We supply monitors for server racks, and our customers want an alarm when a rack door is opened. We need a wired rack door contact: a sensor that tells the monitor whether the door is shut.

1. Volume: 30,000 a year.
2. Cost: USD 3.50 or less each, packed and complete with cable, tooling apart.
3. Space: with the door shut, frame and door are painted steel lying side by side in one plane. Free for the sensor are a strip 20 mm wide on the frame and one 15 mm wide on the door, each 75 mm long with 16 mm of clear height. The cable may leave the frame strip on the side away from the door.
4. Sensing: doors hang unevenly. It must read "shut" with 1 to 8 mm between the strips, and "open" from 35 mm.
5. Port: an RJ45 jack to IEC 60603-7. It feeds about 5 V and 1 mA through a resistor to contacts 1 and 2, and reads a closed loop as "shut". There is no other supply. An open door, a cut cable and a pulled plug must all raise the alarm.
6. Reach: the port is up to 1.3 m of cable run away. Ports are 16 mm apart, centre to centre, and all in use.
7. Mounting: no drilling on sound paint. Elsewhere installers use their own 2.9 mm tapping screws and a flat screwdriver with a 4 x 0.6 mm blade. A closed casing must stay closed under a 20 N pull.
8. Handling: a 20 N tug on the cable, along the frame or away from it, must not harm the sensor or pull it off.
9. Replacement: the sensor is swapped whole, with its cable. It unplugs by hand with the rack running.
10. Environment: indoors, -15 to 65 °C. Casings to UL 94 V-0.
11. Maker: a small plastics moulder with a hand-assembly bench. Its moulds open along one line and have no sliding cores.

**Design reasoning**

**What the brief comes down to**

The sensor has to work across a gap that varies by 7 mm, with no supply of its own, and fail towards the alarm. The mechanical loads are a 20 N tug on the cable and a 20 N pull on a casing. The worst tug is one that a single core takes alone.

**Sensing across a loose door**

1. *A reed switch on the frame and a magnet on the door.* A plunger switch would have to stay pressed over 7 mm of travel. With as much again for guidance and 6 mm for the switch body, it fills the 20 mm strip, and it wears and pushes on the door. A Hall sensor needs a supply that the port doesn't give. A reed needs none.

2. *A normally open reed, held shut by the magnet.* Unless the cores touch, the loop is closed only while the door is shut and the cable is whole and plugged in. All three faults therefore look the same to the monitor.

3. *A neodymium N35 bar, 18 x 6 x 5 mm, magnetised along its length and parallel to the reed.* The reed lies 5 mm behind its casing's face and the magnet's axis 6.5 mm behind its own, so they are 11.5 mm apart plus the gap. With a remanence of 1.2 T, the field in free air at 8 mm is 1.2 x 540 / (4π x (19.5² + 9²)^1.5) = 5.2 mT. At 35 mm it is 0.49 mT. The reed is ordered to close at 15 to 20 ampere-turns and let go at 10 or more, estimated at 1.3 mT at most and 0.67 mT at least. A 30 mm magnet would still give 0.74 mT at 35 mm and could hold a sensitive reed shut.

4. *Both lie high.* Rack steel draws flux away. The reed's axis is 9.8 mm above the frame and the magnet's 9.5 mm above the door, tape included. On steel the reed is estimated to close at 11 mm and to open by 15 mm.

**Getting two thin cores into a glass switch**

5. *Solder and potting, with no board or terminals.* The sensor is swapped whole, so a connector in the casing would only add cost. The cores are soldered along the reed's leads and set in soft polyurethane, which spares the glass seals.

6. *A well in the base, not a filled casing.* A tray of 61 x 15 mm filled 9 mm deep takes 8 cm³ of resin and buries the screws. The well averages 33.5 x 8.9 mm and takes about 2.5 cm³. Two saddles hold the 2.2 mm glass, and the resin stands 0.8 mm over it.

7. *The resin anchors the cable.* About 15 mm of each core lies in it, on bends of 4.5 mm radius. One core taking all 20 N loads the bond to 20 / (π x 0.95 x 15) = 0.45 MPa. Only the cores enter. At the same four diameters of inside bend, the 3.5 mm jacket would need 14 mm of radius in a well 9.4 mm wide. The lone core's copper, about 0.13 mm², carries 20 / 0.13 = 154 MPa, and soft copper yields at about 70. The cable's cores are therefore of a harder copper alloy that yields at 200 MPa or more, which leaves 30% in hand and makes the cable dearer.

8. *A spout on the base takes the sideways pull.* The cores leave the well through two 1 mm windows and pass under a hood with a flared mouth. The cover is notched round it with clearance, so the cores don't load the cover.

**Casings that open for a screwdriver and not for a tug**

9. *Base and snap-on cover in black V-0 ABS.* Cover screws would add parts and bench time against the cost aim. Four barbs on each base, 10 mm long, spread the cover's long walls by 0.33 mm. The walls spring back 0.23 mm into shallow seats, and the last 0.1 mm keeps them sprung.

10. *Seats only about 0.25 mm deep.* The moulds have no sliding cores, so the seats must strip off the core. The hold comes from the barbs' 45 degree undersides. With wall stiffness estimated at 31 N/mm at each barb and friction of 0.3, it is 4 x 31 x 0.33 x 1.3 / 0.7 = 76 N.

11. *A pry notch in each cover.* A lip of the base lies 0.7 mm under the notch's roof, so a 0.6 mm blade goes in and twists. The door half has it on the long side away from the frame. On the frame half one long side faces the magnet and the other carries the cores, so it is in the end.

12. *Foam tape, with screw holes behind it.* The frame half's pad is 59 x 14 mm, with about 800 mm² of bond. A 20 N lift on the cores, which leave the spout 9.5 mm off centre, gives 20/800 + 6 x 190 / (59 x 14²) = 0.12 MPa at the pad's edge. Two 3.2 mm holes, 50 mm apart, lie clear of the well.

**A plug among neighbours**

13. *A bought 8P8C plug with a soft PVC boot moulded over it.* The boot is 14 mm wide, which leaves 2 mm between neighbours. It fills a window in the plug's underside, so the plug can be pulled by it, and a notch leaves the latch's tail free. Its grooved tail spreads the cable's bending behind the crimp.

**Making it**

- Covers: injection moulded, walls 1.5 mm thick and about 1.25 mm at the seats, 2 degrees of draft on the outside, notches open to the rim.
- Bases: injection moulded, parted at the barbs and lip. The mould halves shut on each other at the cores' windows, on 3 degree faces.
- Boot: moulded over the crimped plug and jacket, which keep it from shrinking, so the tool is cut to true size.
- Pads: cut from double-sided foam tape on a steel-rule die.
- Bought: reed, magnet, plug, two-core 26 AWG cable with the harder cores, heat-shrink sleeve, resin, adhesives, twist tie. The 0.95 mm cores suit the plug's 1 mm wire ways.

**Order of assembly**

1. Crimp the plug on the cable, with the cores on contacts 1 and 2. Mould the boot over it, and shrink the sleeve on the jacket's other end.
2. Push the cores through the spout and solder them to the reed above the well.
3. Draw the cores back and lay the reed in its saddles.
4. Seal each window round its core with a dab of non-slumping elastic adhesive. Let it skin over, then pour the resin and let it cure.
5. Snap the switch cover on.
6. Glue the magnet into its base and snap its cover on.
7. Test the contacts used, and the closing and opening gaps.
8. Stick the pads on, coil the cable and tie it.

**Check against the brief**

| Need | Verdict |
|---|---|
| 30,000 a year | To be tested: about 120 a working day through hand soldering and potting |
| USD 3.50 | Not costed: parts, labour and packing must be added up before release; served by having no board, terminals, cover screws or sliding cores, and little resin, but the harder copper adds to it |
| Space | Met: 64 x 18.15 x 14 mm on the frame and 64 x 13 x 14 mm on the door, with tape, in 75 x 20 x 16 and 75 x 15 x 16 mm |
| Shut at 1 to 8 mm, open from 35 mm | To be tested; estimated to hold in free air and on steel if both casings sit at the strips' facing edges, which the fitting instructions must ask for: set back by all their room, they lie 8 + 1.85 + 2 = 11.85 mm apart, past the 11 mm on steel |
| Port and alarms | Met for an open door, a pulled plug and a clean cut, which all open the loop; a cut that leaves the cores touching gives no alarm |
| Reach, port spacing | Met: about 1.52 m for 1.3 m; boot 14 mm wide at 16 mm pitch |
| Screws and screwdriver | Met: tape where the paint is sound, with no drilling; 3.2 mm holes in the bases and 3 mm in the pads for 2.9 mm screws, 4.4 x 0.7 mm pry gap for the 4 x 0.6 mm blade |
| Casing holds 20 N | To be tested; estimated at 50 to 100 N over the mouldings' scatter for a straight pull. One at a cover's end puts about 20 x 56 / 38 = 29 N on two barbs, which may hold only 25 N, so the barbs must stand out further |
| Cable tug of 20 N | To be tested, on the cores' copper and its grip in the insulation, on the resin's bond, on the plug's crimp and on the rack's paint; a core that takes it all is loaded to 154 MPa and yields at 200 or more, where soft copper would stretch |
| Unplugging by hand | Met: latch and boot, no tool |
| Temperatures | To be tested |
| UL 94 V-0 | To be tested: the grade's rating must hold at the thin ribs and the spout's edge |
| No sliding cores | Met: the seats strip off by 0.25 mm, less than the snap's 0.33 mm |

Weak spots, all still open:

- Steel roughly halves the closing gap, so the margin over 8 mm is small. If the test on steel falls short, the reed or magnet must change.
- The window seals depend on a careful hand. A poor one leaks resin, so a potting trial must prove them.
- Nearly 50 mm of the cores lies without a jacket between sleeve and spout and can snag. The sleeve must come as near the spout as soldering allows.
- With no resistor in the sensor, a short between the cores reads as a shut door. This one is the buyer's to accept before release, since the port takes any closed loop as shut: can the monitor measure the loop's resistance, so that a resistor soldered in series with the reed would show up a short?

design.py (build123d, millimetres) builds the pieces and their assembly, and ends with product, the parts list, where each made piece names the folder of its shop programs. Its other words: bodies: what moves as one, the first standing still; joins: how the copies of a body hold; joints: a tree, each at 0 in the pose drawn; flexible: thin and springy; cables: drawn only; order: each copy with the way it comes from, and how far; show: about six seconds of the product at work; stands: false if it is held, hung or bolted down; mounted: what a wall, door or bench holds; comes_out: pulls right out; flexes: a piece that bends as the hinge; part_of: the larger machine; in_place: wound, tied or threaded where it sits; yearly: how many are made in a year; spec: the ratings, loads, sizes and flows of such a product; tools: tool points with their payload.

FILE: design.py
"""Magnetic door contact for a server rack: a reed switch half on a cable with an RJ45 plug, and a magnet half."""
from math import cos, radians, sin, tan

from build123d import *


# Covers; z = 0 is the rim
LENGTH, HEIGHT, END_HEIGHT, SLOPE_RUN = 64, 13.5, 6, 10
SWITCH_WIDTH, MAGNET_WIDTH, DOOR_GAP = 18, 13, 1
DRAFT, EDGE_R = 2, 1
PANEL_LENGTH, PANEL_WIDTH, PANEL_DEPTH = 32, 8, 0.2
PRY_WIDTH, PRY_HEIGHT = 5.5, 1.8
EXIT_WIDTH, EXIT_HEIGHT = 7.5, 6  # notch for the base's spout
WALL, ROOT_R, RIB_DRAFT, SHUT_DRAFT = 1.5, 0.3, 0.6, 3
CATCH_X, CATCH_LENGTH, CATCH_LAND, CATCH_DEPTH = 14, 12, 0.5, 0.2  # seats: longer than barb and end play, shallow enough to strip off the core
STOP_X, STOP_THICK, STOP_REACH = 24, 1, 1.3  # ribs that land on the base

# Bases; z = 0 is the underside
PLATE, PLAY, END_PLAY, RIB = 2.2, 0.15, 0.5, 1.1  # the end play clears the gate's scar
LEDGE, LEDGE_PLAY, LEDGE_DEPTH = 1.1, 0.55, 3.5  # a 4 x 0.6 blade twists between this lip and the pry notch's roof
BARB_LENGTH, BARB_LAND, BARB_LEAD, BARB_ROOT = 10, 0.1, 35, 0.6  # 35 degrees in, 45 degrees out
BARB_PRESS = 0.1  # the barbs keep the walls sprung by the mouldings' scatter, so that no side play takes from the catch
HOLE_D, HOLE_PITCH = 3.2, 50  # for the installer's 2.9 tapping screws, where the tape isn't enough
PAD_LENGTH, PAD_INSET, PAD_THICK, PAD_R, PAD_HOLE_D = 59, 2, 0.5, 1, 3
BAR_LENGTH, BAR_WIDTH, BAR_HEIGHT, POCKET_PLAY = 18, 6, 5, 0.15
BAR_Z, CRADLE_LENGTH, CRADLE_TOP = 6.5, 7, 10.5  # magnet and reed lie high, where the rack's steel draws off least flux
WELL_LENGTH, WELL_WIDTH, WELL_Y, WELL_TOP, FILL = 34, 9.4, -1, 11.6, 11.2  # the resin holds reed, joints and cores
SADDLE_X, SADDLE_REACH, SADDLE_PLAY = 3, 2.2, 0.05  # the glass lies loose in two half-round seats until the resin cures
WAY_D, WAY_X, MOUTH_WIDTH, MOUTH_LENGTH = 1, 1.2, 3.8, 3  # a way for each core through the spout, sealed round it before potting
CRADLE_WIDTH = BAR_WIDTH + 2 * (POCKET_PLAY + RIB)
CRADLE_PITCH = BAR_LENGTH + 2 * (POCKET_PLAY + RIB) - CRADLE_LENGTH

# Notches: the middle of each in the rim's outer edge, with y pointing inward
MAGNET_PRY = Pos(0, -MAGNET_WIDTH / 2)
SWITCH_PRY = Pos(-LENGTH / 2, 0) * Rot(0, 0, -90)  # in the end, clear of cores and magnet
EXIT = Pos(0, SWITCH_WIDTH / 2) * Rot(0, 0, 180)

# Reed switch
REED_LENGTH, REED_D, REED_SEAL, REED_Y, REED_Z = 14, 2.2, 1.5, -4, 9.3
LEAD_D, LEAD_END = 0.5, 16
TONGUE_THICK, TONGUE_WIDTH, TONGUE_LAP, TONGUE_SWING = 0.2, 0.8, 1, 2  # the reed's two blades
PULL_IN_GAP, DROP_OUT_GAP = 20, 27  # between the covers in free air; on steel about 11 and 15
STRANDS_D, BARE_LENGTH, LAP, SOLDER_GAP = 0.5, 5, 3.5, 0.05  # a core's bared end, soldered along a lead
TONGUE_ROOT = REED_LENGTH / 2 - REED_SEAL

# RJ45 plug to IEC 60603-7; y = 0 is the body's front, which stops in the jack, z = 0 the cable's axis
PLUG_WIDTH, PLUG_HEIGHT, PLUG_REAR_HEIGHT, PLUG_LENGTH = 11.68, 6.6, 8, 21.5
NOSE, STEP_Y, CHANNEL_Z = 1.3, 9.5, 1.2
LATCH_WIDTH, TAIL_WIDTH, LATCH_SHOULDER, LATCH_THICK = 6.1, 3.25, 5.89, 0.8
LATCH_RISE, TAIL_RISE, LATCH_END, LATCH_PRESS = 18, 30, 14, 18
PIN_PITCH, BLADE_THICK, BLADE_LENGTH, BLADE_HEIGHT, BLADE_SUNK = 1.02, 0.35, 3, 2.8, 0.58
WIRE_WAY_D, CORE_Z, FUNNEL_Y, JACKET_Y = 1, -1, 6, 12
PLUG_BOTTOM = -PLUG_REAR_HEIGHT / 2
PLUG_TOP = PLUG_BOTTOM + PLUG_HEIGHT
LATCH_Z = CHANNEL_Z + 0.5
PIN_X = [(pin - 3.5) * PIN_PITCH for pin in range(8)]
RED_PIN, BLACK_PIN = 2, 1

# Boot, in the plug's coordinates
BOOT_Y, BLOCK_END, TAIL_Y, BOOT_END = 12, 25.5, 29.5, 40
BOOT_WIDTH, BOOT_HEIGHT, BOOT_R = 14, 10, 1
TAIL_ROOT, TAIL_TIP = (11.5, 8.5, 1.2), (7.4, 6.2, 1.6)  # width, height, corner
GROOVES, GROOVE_PITCH, GROOVE_DEPTH = 5, 2, 0.8
LATCH_NOTCH, GRIP_LENGTH, GRIP_WIDTH, GRIP_DEPTH = 5, 9, 1.2, 0.6

# Cable
CABLE_D, CORE_D = 3.5, 0.95
CORE_BEND = 4.5  # centre-line radius: over four diameters inside
CORE_LOW = PLATE + WAY_D / 2
SLEEVE_D, SLEEVE_LENGTH, SLEEVE_NECK_D, SLEEVE_NECK = 4.4, 17, 3.2, 5
TIE_D, BUNDLE_R = 1.8, 4.2
TIE_R = BUNDLE_R + (CABLE_D + TIE_D) / 2

# Places
SWITCH_AT = Pos(0, 0, PAD_THICK)
MAGNET_AT = Pos(0, -(SWITCH_WIDTH + MAGNET_WIDTH) / 2 - DOOR_GAP, PAD_THICK)
PLUG_AT = Pos(79.5, 7, BOOT_HEIGHT / 2) * Rot(0, 0, -20)
SLEEVE_AT = Pos(-9.5, 56.5, SLEEVE_D / 2) * Rot(0, 0, -10)
TIE_AT = Pos(30.5, 121, TIE_R + TIE_D / 2) * Rot(0, 0, 35)
REED_AT = SWITCH_AT * Pos(0, REED_Y, REED_Z)

# The coil, row by row from one pass through the tie to the next
LEAD_IN = [(-3, 91, 3), (10, 111, 3)]
TURNS = [[(65, 123, 2), (91, 102, 3), (88, 70, 7), (55, 54, 5), (21, 69, 5), (8, 99, 7)],
         [(61, 131, 5), (78, 115, 6), (82, 86, 2), (63, 53, 13), (29, 66, 9), (15, 99, 6)],
         [(58, 116, 4), (93, 95, 13), (87, 66, 13), (61, 43, 17), (30, 58, 15), (14, 94, 10)],
         [(64, 121, 10), (90, 98, 16), (88, 65, 18), (63, 46, 21), (30, 59, 20), (16, 89, 16)],
         [(66, 111, 16), (92, 91, 21), (89, 68, 22), (63, 54, 21), (30, 68, 21), (18, 102, 18)],
         [(54, 132, 10), (86, 129, 5), (100, 102, 7), (100, 73, 7)]]
STRAND_ANGLES = (240, 180, 300, 0, 60, 120)  # where each pass lies in the tie


def cover_form(width, inset, radius):
    """The drafted block with sloped ends: a cover's outside, or its room if inset by the wall."""
    with BuildPart() as form:
        with BuildSketch():
            Rectangle(LENGTH - 2 * inset, width - 2 * inset)
        extrude(amount=HEIGHT - inset, taper=DRAFT)
        for end in (1, -1):
            slope = Plane((end * (LENGTH / 2 - SLOPE_RUN), 0, HEIGHT), z_dir=(end * (HEIGHT - END_HEIGHT), 0, SLOPE_RUN))
            split(bisect_by=slope.offset(-inset), keep=Keep.BOTTOM)
        fillet([edge for edge in form.edges() if edge.center().Z > 0.1], radius)
    return form.part


def cover_outside(width):
    with BuildPart() as outside:
        add(cover_form(width, 0, EDGE_R))
        with BuildSketch(Plane.XY.offset(HEIGHT)):
            RectangleRounded(PANEL_LENGTH, PANEL_WIDTH, 0.5)
        extrude(amount=-PANEL_DEPTH, taper=10, mode=Mode.SUBTRACT)
    return outside.part


def catches(width, length, land, depth):
    """Four wedges along the long walls: the base's barbs, or, longer and taller, their seats in the cover."""
    tip, top = width / 2 - WALL + depth, LEDGE + land
    with BuildPart() as four:
        with BuildSketch(Plane.YZ.offset(CATCH_X), Plane.YZ.offset(-CATCH_X)):
            Polygon((tip - BARB_ROOT, LEDGE - BARB_ROOT), (tip, LEDGE), (tip, top),
                    (tip - BARB_ROOT, top + BARB_ROOT / tan(radians(BARB_LEAD))), align=None)
            mirror(about=Plane.YZ)
        extrude(amount=length / 2, both=True)
    return four.part


def notch(width, height):
    """A cut through the cover's rim."""
    with BuildPart() as cut:
        with BuildSketch():
            Rectangle(width, 2 * (WALL + 0.7))
        extrude(amount=height, taper=SHUT_DRAFT)
    return cut.part


def cover(width, *notches):
    with BuildPart() as shell:
        add(cover_outside(width))
        add(cover_form(width, WALL, ROOT_R), mode=Mode.SUBTRACT)
        add(catches(width, CATCH_LENGTH, CATCH_LAND, CATCH_DEPTH), mode=Mode.SUBTRACT)
        # Ribs that stop the cover on the base
        with BuildPart():
            with BuildSketch(Plane.XY.offset(PLATE)):
                with GridLocations(2 * STOP_X, width - 2 * WALL, 2, 2):
                    Rectangle(STOP_THICK, 2 * STOP_REACH)
            extrude(amount=HEIGHT, taper=-RIB_DRAFT)
            add(cover_form(width, WALL / 2, ROOT_R), mode=Mode.INTERSECT)
        add(notches, mode=Mode.SUBTRACT)
    return shell.part


def make_switch_cover():
    return cover(SWITCH_WIDTH, SWITCH_PRY * notch(PRY_WIDTH, PRY_HEIGHT), EXIT * notch(EXIT_WIDTH, EXIT_HEIGHT))


def make_magnet_cover():
    return cover(MAGNET_WIDTH, MAGNET_PRY * notch(PRY_WIDTH, PRY_HEIGHT))


def base_plate(width, pry):
    """A plate that lies inside the cover's rim, with a lip in the pry notch and a pocket for the blade behind it."""
    with BuildPart() as plate:
        with BuildSketch(Plane.XY.offset(LEDGE)) as outline:
            RectangleRounded(LENGTH - 2 * (WALL + END_PLAY), width - 2 * (WALL + PLAY), 1)
        extrude(amount=PLATE - LEDGE, taper=DRAFT)
        extrude(outline.sketch, amount=-LEDGE, taper=DRAFT)
        with BuildSketch(Plane.XY.offset(LEDGE)) as lip:
            with Locations(pry * Pos(0, LEDGE_PLAY)):
                RectangleRounded(PRY_WIDTH - 2 * LEDGE_PLAY, LEDGE_DEPTH - LEDGE_PLAY, ROOT_R, align=(Align.CENTER, Align.MIN))
        extrude(amount=-LEDGE, taper=DRAFT)
        extrude(lip.sketch, amount=PLATE, taper=-DRAFT, mode=Mode.SUBTRACT)
        with GridLocations(HOLE_PITCH, 0, 2, 1):
            Hole(HOLE_D / 2)
        add(catches(width, BARB_LENGTH, BARB_LAND, CATCH_DEPTH + BARB_PRESS))
    return plate.part


def root_edges(base):
    """Where walls rise from the top of the plate."""
    top = base.faces().filter_by(Plane.XY).filter_by_position(Axis.Z, PLATE, PLATE).sort_by(SortBy.AREA)[-1]
    return [edge for wire in top.inner_wires() if abs(wire.center().X) < (HOLE_PITCH - HOLE_D) / 2 for edge in wire.edges()]


def well_room():
    """What the resin fills: a closed well, with two saddles for the reed's glass."""
    with BuildPart() as room:
        with BuildSketch(Plane.XY.offset(WELL_TOP)):
            with Locations((0, WELL_Y)):
                RectangleRounded(WELL_LENGTH, WELL_WIDTH, 1)
        extrude(amount=PLATE - WELL_TOP, taper=SHUT_DRAFT)
        with BuildPart(mode=Mode.SUBTRACT):
            with BuildSketch(Plane.XY.offset(REED_Z)):
                with Locations((SADDLE_X, REED_Y), (-SADDLE_X, REED_Y)):
                    Rectangle(RIB, 2 * SADDLE_REACH)
            extrude(amount=-REED_Z, taper=-RIB_DRAFT)
            with Locations((0, REED_Y, REED_Z)):
                Cylinder(REED_D / 2 + SADDLE_PLAY, REED_LENGTH, rotation=(0, 90, 0), mode=Mode.SUBTRACT)
    return room.part


def spout():
    """A hood from the well out past the cover's face: it takes the cores' sideways pull, and lets the cover on one way only."""
    with BuildPart() as hood:
        with BuildSketch(Plane.XY.offset(LEDGE)) as outline:
            with Locations(EXIT * Pos(0, -PLAY)):
                RectangleRounded(EXIT_WIDTH - 2 * LEDGE_PLAY, SWITCH_WIDTH / 2, ROOT_R, align=(Align.CENTER, Align.MIN))
        extrude(amount=EXIT_HEIGHT - 2 * PLAY - LEDGE, taper=SHUT_DRAFT)
        extrude(outline.sketch, amount=-LEDGE, taper=DRAFT)
    return hood.part


def core_ways():
    """Two slots under the spout that break into the well as windows of a core's size, and their flared mouth."""
    wall = Plane((0, WELL_Y + WELL_WIDTH / 2, WELL_TOP), z_dir=(0, 1, -tan(radians(SHUT_DRAFT))))
    mouth_y, flare = SWITCH_WIDTH / 2 - MOUTH_LENGTH, CORE_BEND - WAY_D / 2
    with BuildPart() as ways:
        with BuildSketch(Plane.XZ):
            with GridLocations(2 * WAY_X, 0, 2, 1):
                SlotCenterToCenter(2 * CORE_LOW, WAY_D, rotation=90)
        extrude(amount=-SWITCH_WIDTH / 2)
        split(bisect_by=wall)
        with BuildPart():
            with BuildSketch():
                with Locations((0, mouth_y)):
                    Rectangle(MOUTH_WIDTH, 2 * MOUTH_LENGTH, align=(Align.CENTER, Align.MIN))
            extrude(amount=EXIT_HEIGHT, taper=RIB_DRAFT)
            with Locations((0, mouth_y, CORE_LOW + CORE_BEND + 0.1)):
                Cylinder(flare, EXIT_WIDTH, rotation=(0, 90, 0), mode=Mode.SUBTRACT)
    return ways.part


def make_switch_base():
    with BuildPart() as base:
        add(base_plate(SWITCH_WIDTH, SWITCH_PRY))
        with BuildSketch(Plane.XY.offset(WELL_TOP)):
            with Locations((0, WELL_Y)):
                RectangleRounded(WELL_LENGTH + 2 * RIB, WELL_WIDTH + 2 * RIB, 1 + RIB)
        extrude(amount=PLATE - WELL_TOP, taper=-RIB_DRAFT)
        fillet(root_edges(base), ROOT_R)
        add(spout())
        add([well_room(), core_ways()], mode=Mode.SUBTRACT)
    return base.part


def cradle_hollows():
    """What is cored out from below, under the cradles' floors."""
    with BuildPart() as hollows:
        with BuildSketch():
            with GridLocations(CRADLE_PITCH, 0, 2, 1):
                RectangleRounded(CRADLE_LENGTH - 2 * RIB, CRADLE_WIDTH - 2 * RIB, 0.5)
        extrude(amount=BAR_Z - WALL, taper=RIB_DRAFT)
    return hollows.part


def make_magnet_base():
    with BuildPart() as base:
        add(base_plate(MAGNET_WIDTH, MAGNET_PRY))
        # A cradle for each end of the magnet, with a flat floor for the glue
        with BuildSketch(Plane.XY.offset(CRADLE_TOP)):
            with GridLocations(CRADLE_PITCH, 0, 2, 1):
                RectangleRounded(CRADLE_LENGTH, CRADLE_WIDTH, 0.5)
        extrude(amount=PLATE - CRADLE_TOP, taper=-RIB_DRAFT)
        fillet(root_edges(base), ROOT_R)
        with BuildSketch(Plane.XY.offset(BAR_Z)):
            Rectangle(BAR_LENGTH + 2 * POCKET_PLAY, BAR_WIDTH + 2 * POCKET_PLAY)
        extrude(amount=BAR_HEIGHT, taper=-RIB_DRAFT, mode=Mode.SUBTRACT)
        add(cradle_hollows(), mode=Mode.SUBTRACT)
    return base.part


def pad(width):
    with BuildPart() as tape:
        with BuildSketch():
            RectangleRounded(PAD_LENGTH, width - 2 * PAD_INSET, PAD_R)
            with GridLocations(HOLE_PITCH, 0, 2, 1):
                Circle(PAD_HOLE_D / 2, mode=Mode.SUBTRACT)
        extrude(amount=-PAD_THICK)
    return tape.part


def make_switch_pad():
    return pad(SWITCH_WIDTH)


def make_magnet_pad():
    return pad(MAGNET_WIDTH)


def make_magnet():
    with BuildPart() as bar:
        Box(BAR_LENGTH, BAR_WIDTH, BAR_HEIGHT, align=(Align.CENTER, Align.CENTER, Align.MIN))
        chamfer(bar.edges(), 0.2)
    return bar.part


def capsule():
    with BuildPart() as glass:
        Cylinder(REED_D / 2, REED_LENGTH, rotation=(0, 90, 0))
        chamfer(glass.edges().filter_by(GeomType.CIRCLE), 0.6)
        Cylinder(LEAD_D / 2, REED_LENGTH, rotation=(0, 90, 0), mode=Mode.SUBTRACT)
    return glass.part


def make_reed_switch():
    with BuildPart() as reed:
        add(capsule())
        Cylinder(REED_D / 2 - 0.3, 2 * TONGUE_ROOT, rotation=(0, 90, 0), mode=Mode.SUBTRACT)
    return reed.part


def make_reed_lead():  # straight, cut to length
    with BuildPart() as lead:
        with BuildSketch(Plane.YZ.offset(TONGUE_ROOT)):
            Circle(LEAD_D / 2)
        extrude(amount=LEAD_END - TONGUE_ROOT)
    return lead.part


def make_reed_blade():
    with BuildPart() as tongue:
        with Locations((TONGUE_ROOT, 0, 0)):
            Box(TONGUE_ROOT + TONGUE_LAP / 2, TONGUE_THICK, TONGUE_WIDTH, align=(Align.MAX, Align.MIN, Align.CENTER))
    return tongue.part


def bare_line():
    """The right core's bared end, in the reed's coordinates: it closes in on the lead and lies along it."""
    y = (LEAD_D + STRANDS_D) / 2 + SOLDER_GAP
    return FilletPolyline((LEAD_END - BARE_LENGTH, y + CORE_D / 2), (LEAD_END - LAP, y), (LEAD_END, y), radius=LEAD_D).wire()


def core_line():
    """The right core, in the base's coordinates: from its bared end down through the resin, and out of the spout."""
    bare = Pos(0, REED_Y, REED_Z) * bare_line()
    corners = bare @ 0 - (bare % 0) * CORE_BEND / 2, (WAY_X, WELL_Y + 0.5, CORE_LOW)
    return FilletPolyline(bare @ 0, *corners, (WAY_X, SWITCH_WIDTH / 2, CORE_LOW), radius=CORE_BEND).wire()


def wire_along(line, d):
    with BuildPart() as rod:
        with BuildSketch(Plane(line @ 0, z_dir=line % 0)):
            Circle(d / 2)
        sweep(path=line)
    return rod.part


def make_core_end():
    return wire_along(bare_line(), STRANDS_D)


def make_potting():
    solder = Pos(LEAD_END - LAP / 2, LEAD_D / 2) * Box(LAP, LEAD_D, LEAD_D / 2)
    right = [Pos(0, REED_Y, REED_Z) * piece for piece in (make_reed_lead(), solder, make_core_end())] + [wire_along(core_line(), CORE_D)]
    with BuildPart() as potting:
        add(well_room())
        split(bisect_by=Plane.XY.offset(FILL), keep=Keep.BOTTOM)
        with Locations((0, REED_Y, REED_Z)):
            add(capsule(), mode=Mode.SUBTRACT)
            Cylinder(LEAD_D / 2, REED_LENGTH, rotation=(0, 90, 0), mode=Mode.SUBTRACT)
        add(right, mode=Mode.SUBTRACT)
        mirror(right, about=Plane.YZ, mode=Mode.SUBTRACT)
    return potting.part


def make_plug_contact():  # without its piercing prongs
    with BuildPart() as blade:
        with BuildSketch(Plane.YZ):
            with Locations((BLADE_SUNK, PLUG_BOTTOM + BLADE_SUNK)):
                RectangleRounded(BLADE_LENGTH, BLADE_HEIGHT, 0.4, align=Align.MIN)
        extrude(amount=BLADE_THICK / 2, both=True)
    return blade.part


def plug_body():
    """The plug without its latch, slots and bores: what the boot is moulded over."""
    rear_top, notch_end = -PLUG_BOTTOM, BOOT_Y + LATCH_NOTCH
    with BuildPart() as body:
        with BuildSketch(Plane.YZ):
            Polygon((0, PLUG_BOTTOM), (PLUG_LENGTH, PLUG_BOTTOM), (PLUG_LENGTH, rear_top), (STEP_Y + 1, rear_top), (STEP_Y, PLUG_TOP), (0, PLUG_TOP), align=None)
        extrude(amount=PLUG_WIDTH / 2, both=True)
        fillet(body.edges().filter_by(Axis.Z).group_by(Axis.Y)[0], 0.6)
        fillet(body.edges().filter_by(Axis.Y).group_by(Axis.Z)[-1], 1.2)
        # The channel that the latch sinks into
        with BuildSketch(Plane.YZ):
            Polygon((0, CHANNEL_Z), (STEP_Y, CHANNEL_Z), (notch_end, rear_top), (0, rear_top), align=None)
        extrude(amount=LATCH_WIDTH / 2 + 0.2, both=True, mode=Mode.SUBTRACT)
        # The window of the jacket's crimp bar keys the boot on
        with Locations((0, notch_end, PLUG_BOTTOM)):
            Box(9, 2.5, 2, mode=Mode.SUBTRACT)
        # The nose, root of the latch, is all that stands ahead of the standard's flat front; the front's small corner steps are left out
        with BuildSketch(Plane.YZ) as nose:
            Polygon((0, -NOSE), (0, LATCH_Z + LATCH_THICK), (-NOSE, LATCH_Z + LATCH_THICK / 2), (-NOSE, 0), align=None)
            fillet(nose.vertices().group_by(Axis.X)[0], 1)
        extrude(amount=LATCH_WIDTH / 2, both=True)
    return body.part


def make_plug_latch():  # RJ45: 6.1 wide to its shoulder, 5.89 behind the body's front, then 3.25
    shoulder_z = LATCH_Z + LATCH_SHOULDER * tan(radians(LATCH_RISE))
    tip_z = shoulder_z + (LATCH_END - LATCH_SHOULDER) * tan(radians(TAIL_RISE))
    shoulder = (LATCH_SHOULDER, shoulder_z), (LATCH_SHOULDER, shoulder_z + LATCH_THICK)
    with BuildPart() as latch:
        with BuildSketch(Plane.YZ):
            Polygon((0, LATCH_Z), *shoulder, (0, LATCH_Z + LATCH_THICK), align=None)
        extrude(amount=LATCH_WIDTH / 2, both=True)
        with BuildSketch(Plane.YZ):
            Polygon(shoulder[0], (LATCH_END, tip_z), (LATCH_END - 0.5, tip_z + LATCH_THICK), shoulder[1], align=None)
        extrude(amount=TAIL_WIDTH / 2, both=True)
        fillet(latch.edges().filter_by(Plane.YZ).group_by(Axis.Z)[-1], 0.8)
    return latch.part

def make_plug():  # RJ45 plug, IEC 60603-7
    with BuildPart() as plug:
        add(plug_body())
        # Eight slots with their blades and wire ways, the funnel that leads to them, and the bore for the jacket
        with Locations([(x, 0, 0) for x in PIN_X]):
            add(make_plug_contact(), mode=Mode.SUBTRACT)
            with Locations((0, 0, PLUG_BOTTOM)):
                Box(0.56, 2 * (BLADE_SUNK + BLADE_LENGTH), 2, mode=Mode.SUBTRACT)
        with BuildSketch(Plane.XZ.offset(-BLADE_SUNK)):
            with Locations([(x, CORE_Z) for x in PIN_X]):
                Circle(WIRE_WAY_D / 2)
            with Locations((0, CORE_Z)):
                Rectangle(7 * PIN_PITCH, WIRE_WAY_D / 2)
        extrude(amount=-FUNNEL_Y, mode=Mode.SUBTRACT)
        with BuildSketch(Plane.YZ):
            floor = CORE_Z - WIRE_WAY_D * 0.6
            Polygon((FUNNEL_Y, floor), (JACKET_Y, floor), (JACKET_Y, CORE_D), (FUNNEL_Y, 2 * CORE_Z - floor), align=None)
        extrude(amount=PIN_X[-1] + PIN_PITCH / 2 + 0.1, both=True, mode=Mode.SUBTRACT)
        with BuildSketch(Plane.XZ.offset(-JACKET_Y)):
            Circle(CABLE_D / 2)
        extrude(amount=-PLUG_LENGTH, mode=Mode.SUBTRACT)
    return plug.part


def boot_rows():
    """(y, width, height, corner) along the boot: block, shoulder, and the tail with grooves in its sides."""
    def tail(y, cut=0, top_cut=0):
        width, height, corner = (a + (b - a) * (y - TAIL_Y) / (BOOT_END - TAIL_Y) for a, b in zip(TAIL_ROOT, TAIL_TIP))
        return y, width - 2 * cut, height - 2 * top_cut, corner + cut / 2

    rows = [(BOOT_Y, BOOT_WIDTH - 0.4, BOOT_HEIGHT - 0.4, BOOT_R), (BOOT_Y + 0.4, BOOT_WIDTH, BOOT_HEIGHT, BOOT_R), (BLOCK_END, BOOT_WIDTH, BOOT_HEIGHT, BOOT_R)]
    for y in (TAIL_Y + i * GROOVE_PITCH for i in range(GROOVES)):
        cuts = GROOVE_DEPTH, GROOVE_DEPTH / 2 if y == TAIL_Y else 0  # the first groove runs all round
        rows += [tail(y), tail(y + 0.25, *cuts), tail(y + 0.85, *cuts), tail(y + 1.1)]
    return rows + [tail(BOOT_END - 0.5), tail(BOOT_END, 0.4, 0.4)]


def make_boot():  # plasticised PVC, moulded over plug and jacket
    with BuildPart() as boot:
        for y, width, height, corner in boot_rows():
            with BuildSketch(Plane.XZ.offset(-y)) as section:
                x, z = width / 2, height / 2
                top = x - z * tan(radians(DRAFT))
                Polygon((x, 0), (top, z), (-top, z), (-x, 0), (-top, -z), (top, -z), align=None)
                fillet([v for v in section.vertices() if abs(v.Y) > 1], corner)
        loft(ruled=True)
        add(plug_body(), mode=Mode.SUBTRACT)
        # Room for the latch's tail, and the thumb groove behind it
        with BuildSketch(Plane.XY.offset(CHANNEL_Z)):
            with Locations((0, BOOT_Y)):
                Rectangle(LATCH_WIDTH + 0.4, 2 * LATCH_NOTCH)
        extrude(amount=BOOT_HEIGHT, taper=-1, mode=Mode.SUBTRACT)
        with BuildSketch(Plane.XY.offset(BOOT_HEIGHT / 2)):
            with Locations((0, BLOCK_END - 1)):
                RectangleRounded(GRIP_LENGTH, GRIP_WIDTH, 0.3)
        extrude(amount=-GRIP_DEPTH, taper=10, mode=Mode.SUBTRACT)
        with BuildSketch(Plane.XZ.offset(-PLUG_LENGTH)):
            Circle(CABLE_D / 2)
        extrude(amount=PLUG_LENGTH - BOOT_END, mode=Mode.SUBTRACT)
    return boot.part


def make_sleeve():  # as shrunk: narrow on the cores, wide on the jacket
    wall, step = (SLEEVE_D - CABLE_D) / 2, SLEEVE_NECK + 2
    outside = [(SLEEVE_NECK_D / 2, 0), (SLEEVE_NECK_D / 2, SLEEVE_NECK), (SLEEVE_D / 2, step), (SLEEVE_D / 2, SLEEVE_LENGTH)]
    with BuildPart() as sleeve:
        with BuildSketch():
            Polygon(*outside, *[(r - wall, y) for r, y in reversed(outside)], align=None)
        revolve(axis=Axis.Y)
    return sleeve.part


def make_twist_tie():
    with BuildPart() as tie:
        Torus(TIE_R, TIE_D / 2, rotation=(0, 90, 0))
        with BuildSketch(Plane.XZ.rotated((-30, 0, 0)).offset(-TIE_R)):  # its twisted ends behind the coil
            Circle(TIE_D * 0.7)
        extrude(amount=-5)
    return tie.part


def on(place, point, way):
    """A point of a cable, given in a piece's coordinates."""
    at = (place * Pos(*point)).position
    return at, (place * Pos(*point) * Pos(*way)).position - at


def jacket_path():
    """From the sleeve five times round the coil to the plug: with cores and plug, 5 ft."""
    path = [on(SLEEVE_AT, (0, SLEEVE_NECK + 2, 0), (0, 1, 0)), on(SLEEVE_AT, (0, SLEEVE_LENGTH, 0), (0, 1, 0))]
    path += [(Vector(p), None) for p in LEAD_IN]
    for angle, turn in zip(map(radians, STRAND_ANGLES), TURNS):
        path += [on(TIE_AT, (0, -BUNDLE_R * cos(angle), BUNDLE_R * sin(angle)), (1, 0, 0))] + [(Vector(p), None) for p in turn]
    path += [on(PLUG_AT, (0, y, 0), (0, -1, 0)) for y in (BOOT_END, JACKET_Y)]
    return [(at, way or (path[i + 1][0] - path[i - 1][0]).normalized()) for i, (at, way) in enumerate(path)]


def core_path(side, pin):
    """From its solder joint through the resin, out of the spout, and through the jacket to a blade of the plug."""
    twist, line = Vector(0, 0, side * CORE_D / 2), core_line()
    potted = [(line @ (i / 8), line % (i / 8)) for i in range(9)]
    return [*[on(SWITCH_AT, (side * at.X, at.Y, at.Z), (side * way.X, way.Y, way.Z)) for at, way in potted],
            (Vector(side - 0.3, 28, 1), Vector(-0.12, 1, 0)),
            (Vector(-3, 39, 1.5) + twist, Vector(-0.3, 1, 0)),
            on(SLEEVE_AT, twist, (-0.3, 1, 0)),
            *[(at + twist, way) for at, way in jacket_path()],
            on(PLUG_AT, (PIN_X[pin - 1], FUNNEL_Y, CORE_Z), (0, -1, 0)),
            on(PLUG_AT, (PIN_X[pin - 1], BLADE_LENGTH / 2, CORE_Z), (0, -1, 0))]


def cable(d, finish, path):
    return {"d": d, "finish": finish, "through": [["frame", list(at), list(way)] for at, way in path]}


if __name__ == "__main__":
    reed_lead, reed_blade, core_end, blade = make_reed_lead(), make_reed_blade(), make_core_end(), make_plug_contact()
    assembly = Compound(children=[
        SWITCH_AT * make_switch_base(),  # Switch base-1
        SWITCH_AT * make_switch_cover(),  # Switch cover-1
        REED_AT * make_reed_switch(),  # Reed switch-1
        *[REED_AT * Rot(0, 0, turn) * reed_lead for turn in (0, 180)],  # Reed lead
        REED_AT * reed_blade,  # Reed blade-1
        REED_AT * Rot(0, 0, 180) * reed_blade,  # Fixed reed blade-1
        *[REED_AT * Rot(0, turn, 0) * core_end for turn in (0, 180)],  # Core end
        SWITCH_AT * make_potting(),  # Potting-1
        SWITCH_AT * make_switch_pad(),  # Switch pad-1
        MAGNET_AT * make_magnet_base(),  # Magnet base-1
        MAGNET_AT * make_magnet_cover(),  # Magnet cover-1
        MAGNET_AT * Pos(0, 0, BAR_Z) * make_magnet(),  # Magnet-1
        MAGNET_AT * make_magnet_pad(),  # Magnet pad-1
        PLUG_AT * make_plug(),  # Plug-1
        PLUG_AT * make_plug_latch(),  # Plug latch-1
        *[PLUG_AT * Pos(x, 0, 0) * blade for x in PIN_X],  # Plug contact
        PLUG_AT * make_boot(),  # Boot-1
        SLEEVE_AT * make_sleeve(),  # Sleeve-1
        TIE_AT * make_twist_tie(),  # Twist tie-1
    ])

UP, DOWN = [0, 0, 1], [0, 0, -1]
REED = "reed switch 14 x 2.2, normally open, 15 to 20 AT in a 10 mm test coil, drop-out 10 AT or more, 100 V 0.5 A 10 W"
RJ45 = "RJ45 plug 8P8C with gold-plated contacts, IEC 60603-7, 1.5 A"
PLUG_OUT = list(on(PLUG_AT, (0, 0, 0), (0, 1, 0))[1])
LATCH_ROOT, LATCH_AXIS = on(PLUG_AT, (0, 0, LATCH_Z), (-1, 0, 0))
product = {
    "name": "Rack door contact switch sensor",
    "yearly": 30000,
    "pieces": {
        "Switch cover": {"folder": "switch_cover", "material": "ABS V0", "finish": "black plastic"},
        "Magnet cover": {"folder": "magnet_cover", "material": "ABS V0", "finish": "black plastic"},
        "Switch base": {"folder": "switch_base", "material": "ABS V0", "finish": "black plastic"},
        "Magnet base": {"folder": "magnet_base", "material": "ABS V0", "finish": "black plastic"},
        # Acrylic foam tape, sticky on both faces; the outer face keeps its release liner until it is mounted
        "Switch pad": {"folder": "switch_pad", "material": "foam", "finish": "dark grey foam"},
        "Magnet pad": {"folder": "magnet_pad", "material": "foam", "finish": "dark grey foam"},
        "Boot": {"folder": "boot", "material": "PVC", "finish": "black plastic"},  # a soft, plasticised grade
        "Reed switch": {"bought": REED, "material": "glass", "finish": "clear"},
        "Reed lead": {"bought": REED, "material": "nickel-iron, tinned", "finish": "tin"},
        "Reed blade": {"bought": REED, "material": "nickel-iron, rhodium plated", "finish": "nickel", "flexible": True},
        "Fixed reed blade": {"bought": REED, "material": "nickel-iron, rhodium plated", "finish": "nickel"},
        "Potting": {"bought": "soft polyurethane potting resin, self-levelling, Shore A 70", "material": "polyurethane", "finish": "amber plastic", "grams": 3},
        "Magnet": {"bought": "bar magnet 18 x 6 x 5, neodymium N35, magnetised along", "finish": "nickel", "grams": 4},
        # Not bought apart: it is the stripped end of the two-core cable under "cables"
        # Its alloy is harder than plain copper, since one core may have to take a 20 N tug alone, at 154 MPa
        "Core end": {"bought": "bared end of the cable's core, 26 AWG, copper alloy yielding at 200 MPa or more", "material": "copper alloy", "finish": "copper"},
        "Plug": {"bought": RJ45, "material": "PC", "finish": "clear", "grams": 1.5},
        "Plug latch": {"bought": RJ45, "material": "PC", "finish": "clear", "grams": 0.07, "flexible": True},  # one moulding with the plug
        "Plug contact": {"bought": RJ45, "material": "phosphor bronze", "finish": "gold", "grams": 0.03},
        "Sleeve": {"bought": "heat-shrink sleeve 4.8", "material": "polyolefin", "finish": "black plastic", "grams": 0.1, "flexible": True},
        "Twist tie": {"bought": "twist tie, PVC-coated wire", "finish": "black plastic", "grams": 0.3},
    },
    "bodies": {"frame": ["Switch base-1"], "door": ["Magnet base-1", "Magnet cover-1", "Magnet-1", "Magnet pad-1"], "reed": ["Reed blade-1"], "latch": ["Plug latch-1"]},
    "joins": [
        ["Switch cover-1", "Switch base-1", "snap"], ["Magnet cover-1", "Magnet base-1", "snap"],
        ["Switch pad-1", "Switch base-1", "glue"], ["Magnet pad-1", "Magnet base-1", "glue"],  # by the tape's own adhesive
        # The resin bonds as it cures. It anchors the cable: 15 mm of each core lie in it on a bend, at 0.45 MPa if one core takes all 20 N
        ["Potting-1", "Switch base-1", "glue"], ["Potting-1", "Reed switch-1", "glue"],
        ["Magnet-1", "Magnet base-1", "glue"],  # an elastic adhesive
        *[[f"Core end-{i}", f"Reed lead-{i}", "solder"] for i in (1, 2)],
        ["Boot-1", "Plug-1", "overmould"],
    ],
    "joints": [{"name": "door", "type": "slide", "on": "frame", "moves": "door", "at": list(MAGNET_AT.position), "axis": [0, -1, 0],
                "range": [0, 50], "comes_out": True},
               {"name": "reed", "type": "hinge", "on": "frame", "moves": "reed", "at": list((REED_AT * Pos(TONGUE_ROOT, 0, 0)).position), "axis": DOWN,
                "range": [0, TONGUE_SWING], "flexes": "Reed blade-1"},
               {"name": "latch", "type": "hinge", "on": "frame", "moves": "latch", "at": list(LATCH_ROOT), "axis": list(LATCH_AXIS),
                "range": [0, LATCH_PRESS], "flexes": "Plug latch-1"}],
    "cables": [cable(CABLE_D, "black plastic", jacket_path()),
               cable(CORE_D, "red plastic", core_path(1, RED_PIN)),
               cable(CORE_D, "black plastic", core_path(-1, BLACK_PIN))],
    "order": [
        {"put": ["Switch base-1"]},
        {"put": ["Plug-1", "Plug latch-1", *[f"Plug contact-{i}" for i in range(1, 9)]], "from": [-v for v in PLUG_OUT], "travel": 30},
        {"put": ["Boot-1"], "from": PLUG_OUT, "travel": 30},  # moulded in place over the crimped plug, not slid on
        {"put": ["Sleeve-1"], "in_place": "threaded"},  # and then shrunk with hot air
        # The cores are pushed through the spout and soldered to the reed above the well, then drawn back as it is laid in its saddles
        {"group": "reed set", "steps": [
            {"put": ["Reed switch-1", "Reed lead-1", "Reed lead-2", "Reed blade-1", "Fixed reed blade-1"]},
            {"put": ["Core end-1", "Core end-2"], "from": [0, 1, 0], "travel": 10}]},
        {"put": ["@reed set"], "from": UP, "travel": 15},
        # A dab of non-slumping elastic adhesive in each way seals the well's window round its core, and skins over before the resin is poured
        {"put": ["Potting-1"], "in_place": "poured"},
        {"put": ["Switch cover-1"], "from": UP, "travel": 20},
        {"put": ["Switch pad-1"], "from": DOWN, "travel": 10},
        {"group": "magnet half", "steps": [
            {"put": ["Magnet base-1"]},
            {"put": ["Magnet-1"], "from": UP, "travel": 15},
            {"put": ["Magnet cover-1"], "from": UP, "travel": 20},
            {"put": ["Magnet pad-1"], "from": DOWN, "travel": 10}]},
        {"put": ["@magnet half"], "from": [0, -1, 0], "travel": 30},  # packed loose; the installer sticks it on the door
        {"put": ["Twist tie-1"], "in_place": "wound"},
    ],
    "show": [{"move": {"door": DROP_OUT_GAP - DOOR_GAP}, "seconds": 1.2}, {"move": {"reed": TONGUE_SWING}, "seconds": 0.1}, {"move": {"door": 45}, "seconds": 1},
             {"move": {"door": PULL_IN_GAP - DOOR_GAP}, "seconds": 1.2}, {"move": {"reed": 0}, "seconds": 0.1}, {"move": {"door": 0}, "seconds": 1},
             {"move": {"latch": LATCH_PRESS}, "seconds": 0.8}, {"move": {"latch": 0}, "seconds": 0.6}],
    "stands": False, "mounted": ["Switch pad-1", "Magnet pad-1"], "part_of": "server rack",
    "spec": {"volts": 5, "watts": 0.005, "celsius": [-15, 65],
             "amps": {"Reed lead-1": 0.5},
             "loads": [{"on": "Switch base-1", "newtons": 20, "way": way, "at": [0, SWITCH_WIDTH / 2 - 1, PAD_THICK + CORE_LOW + 1]} for way in ([0, 1, 0], UP)],
             "mates": [["Plug-1", "RJ45 plug"]],
             "swap": {"pull": PLUG_OUT, "grip": "Boot-1", "release": "latch", "tools": False}},  # the plug only: the halves are then peeled off
}
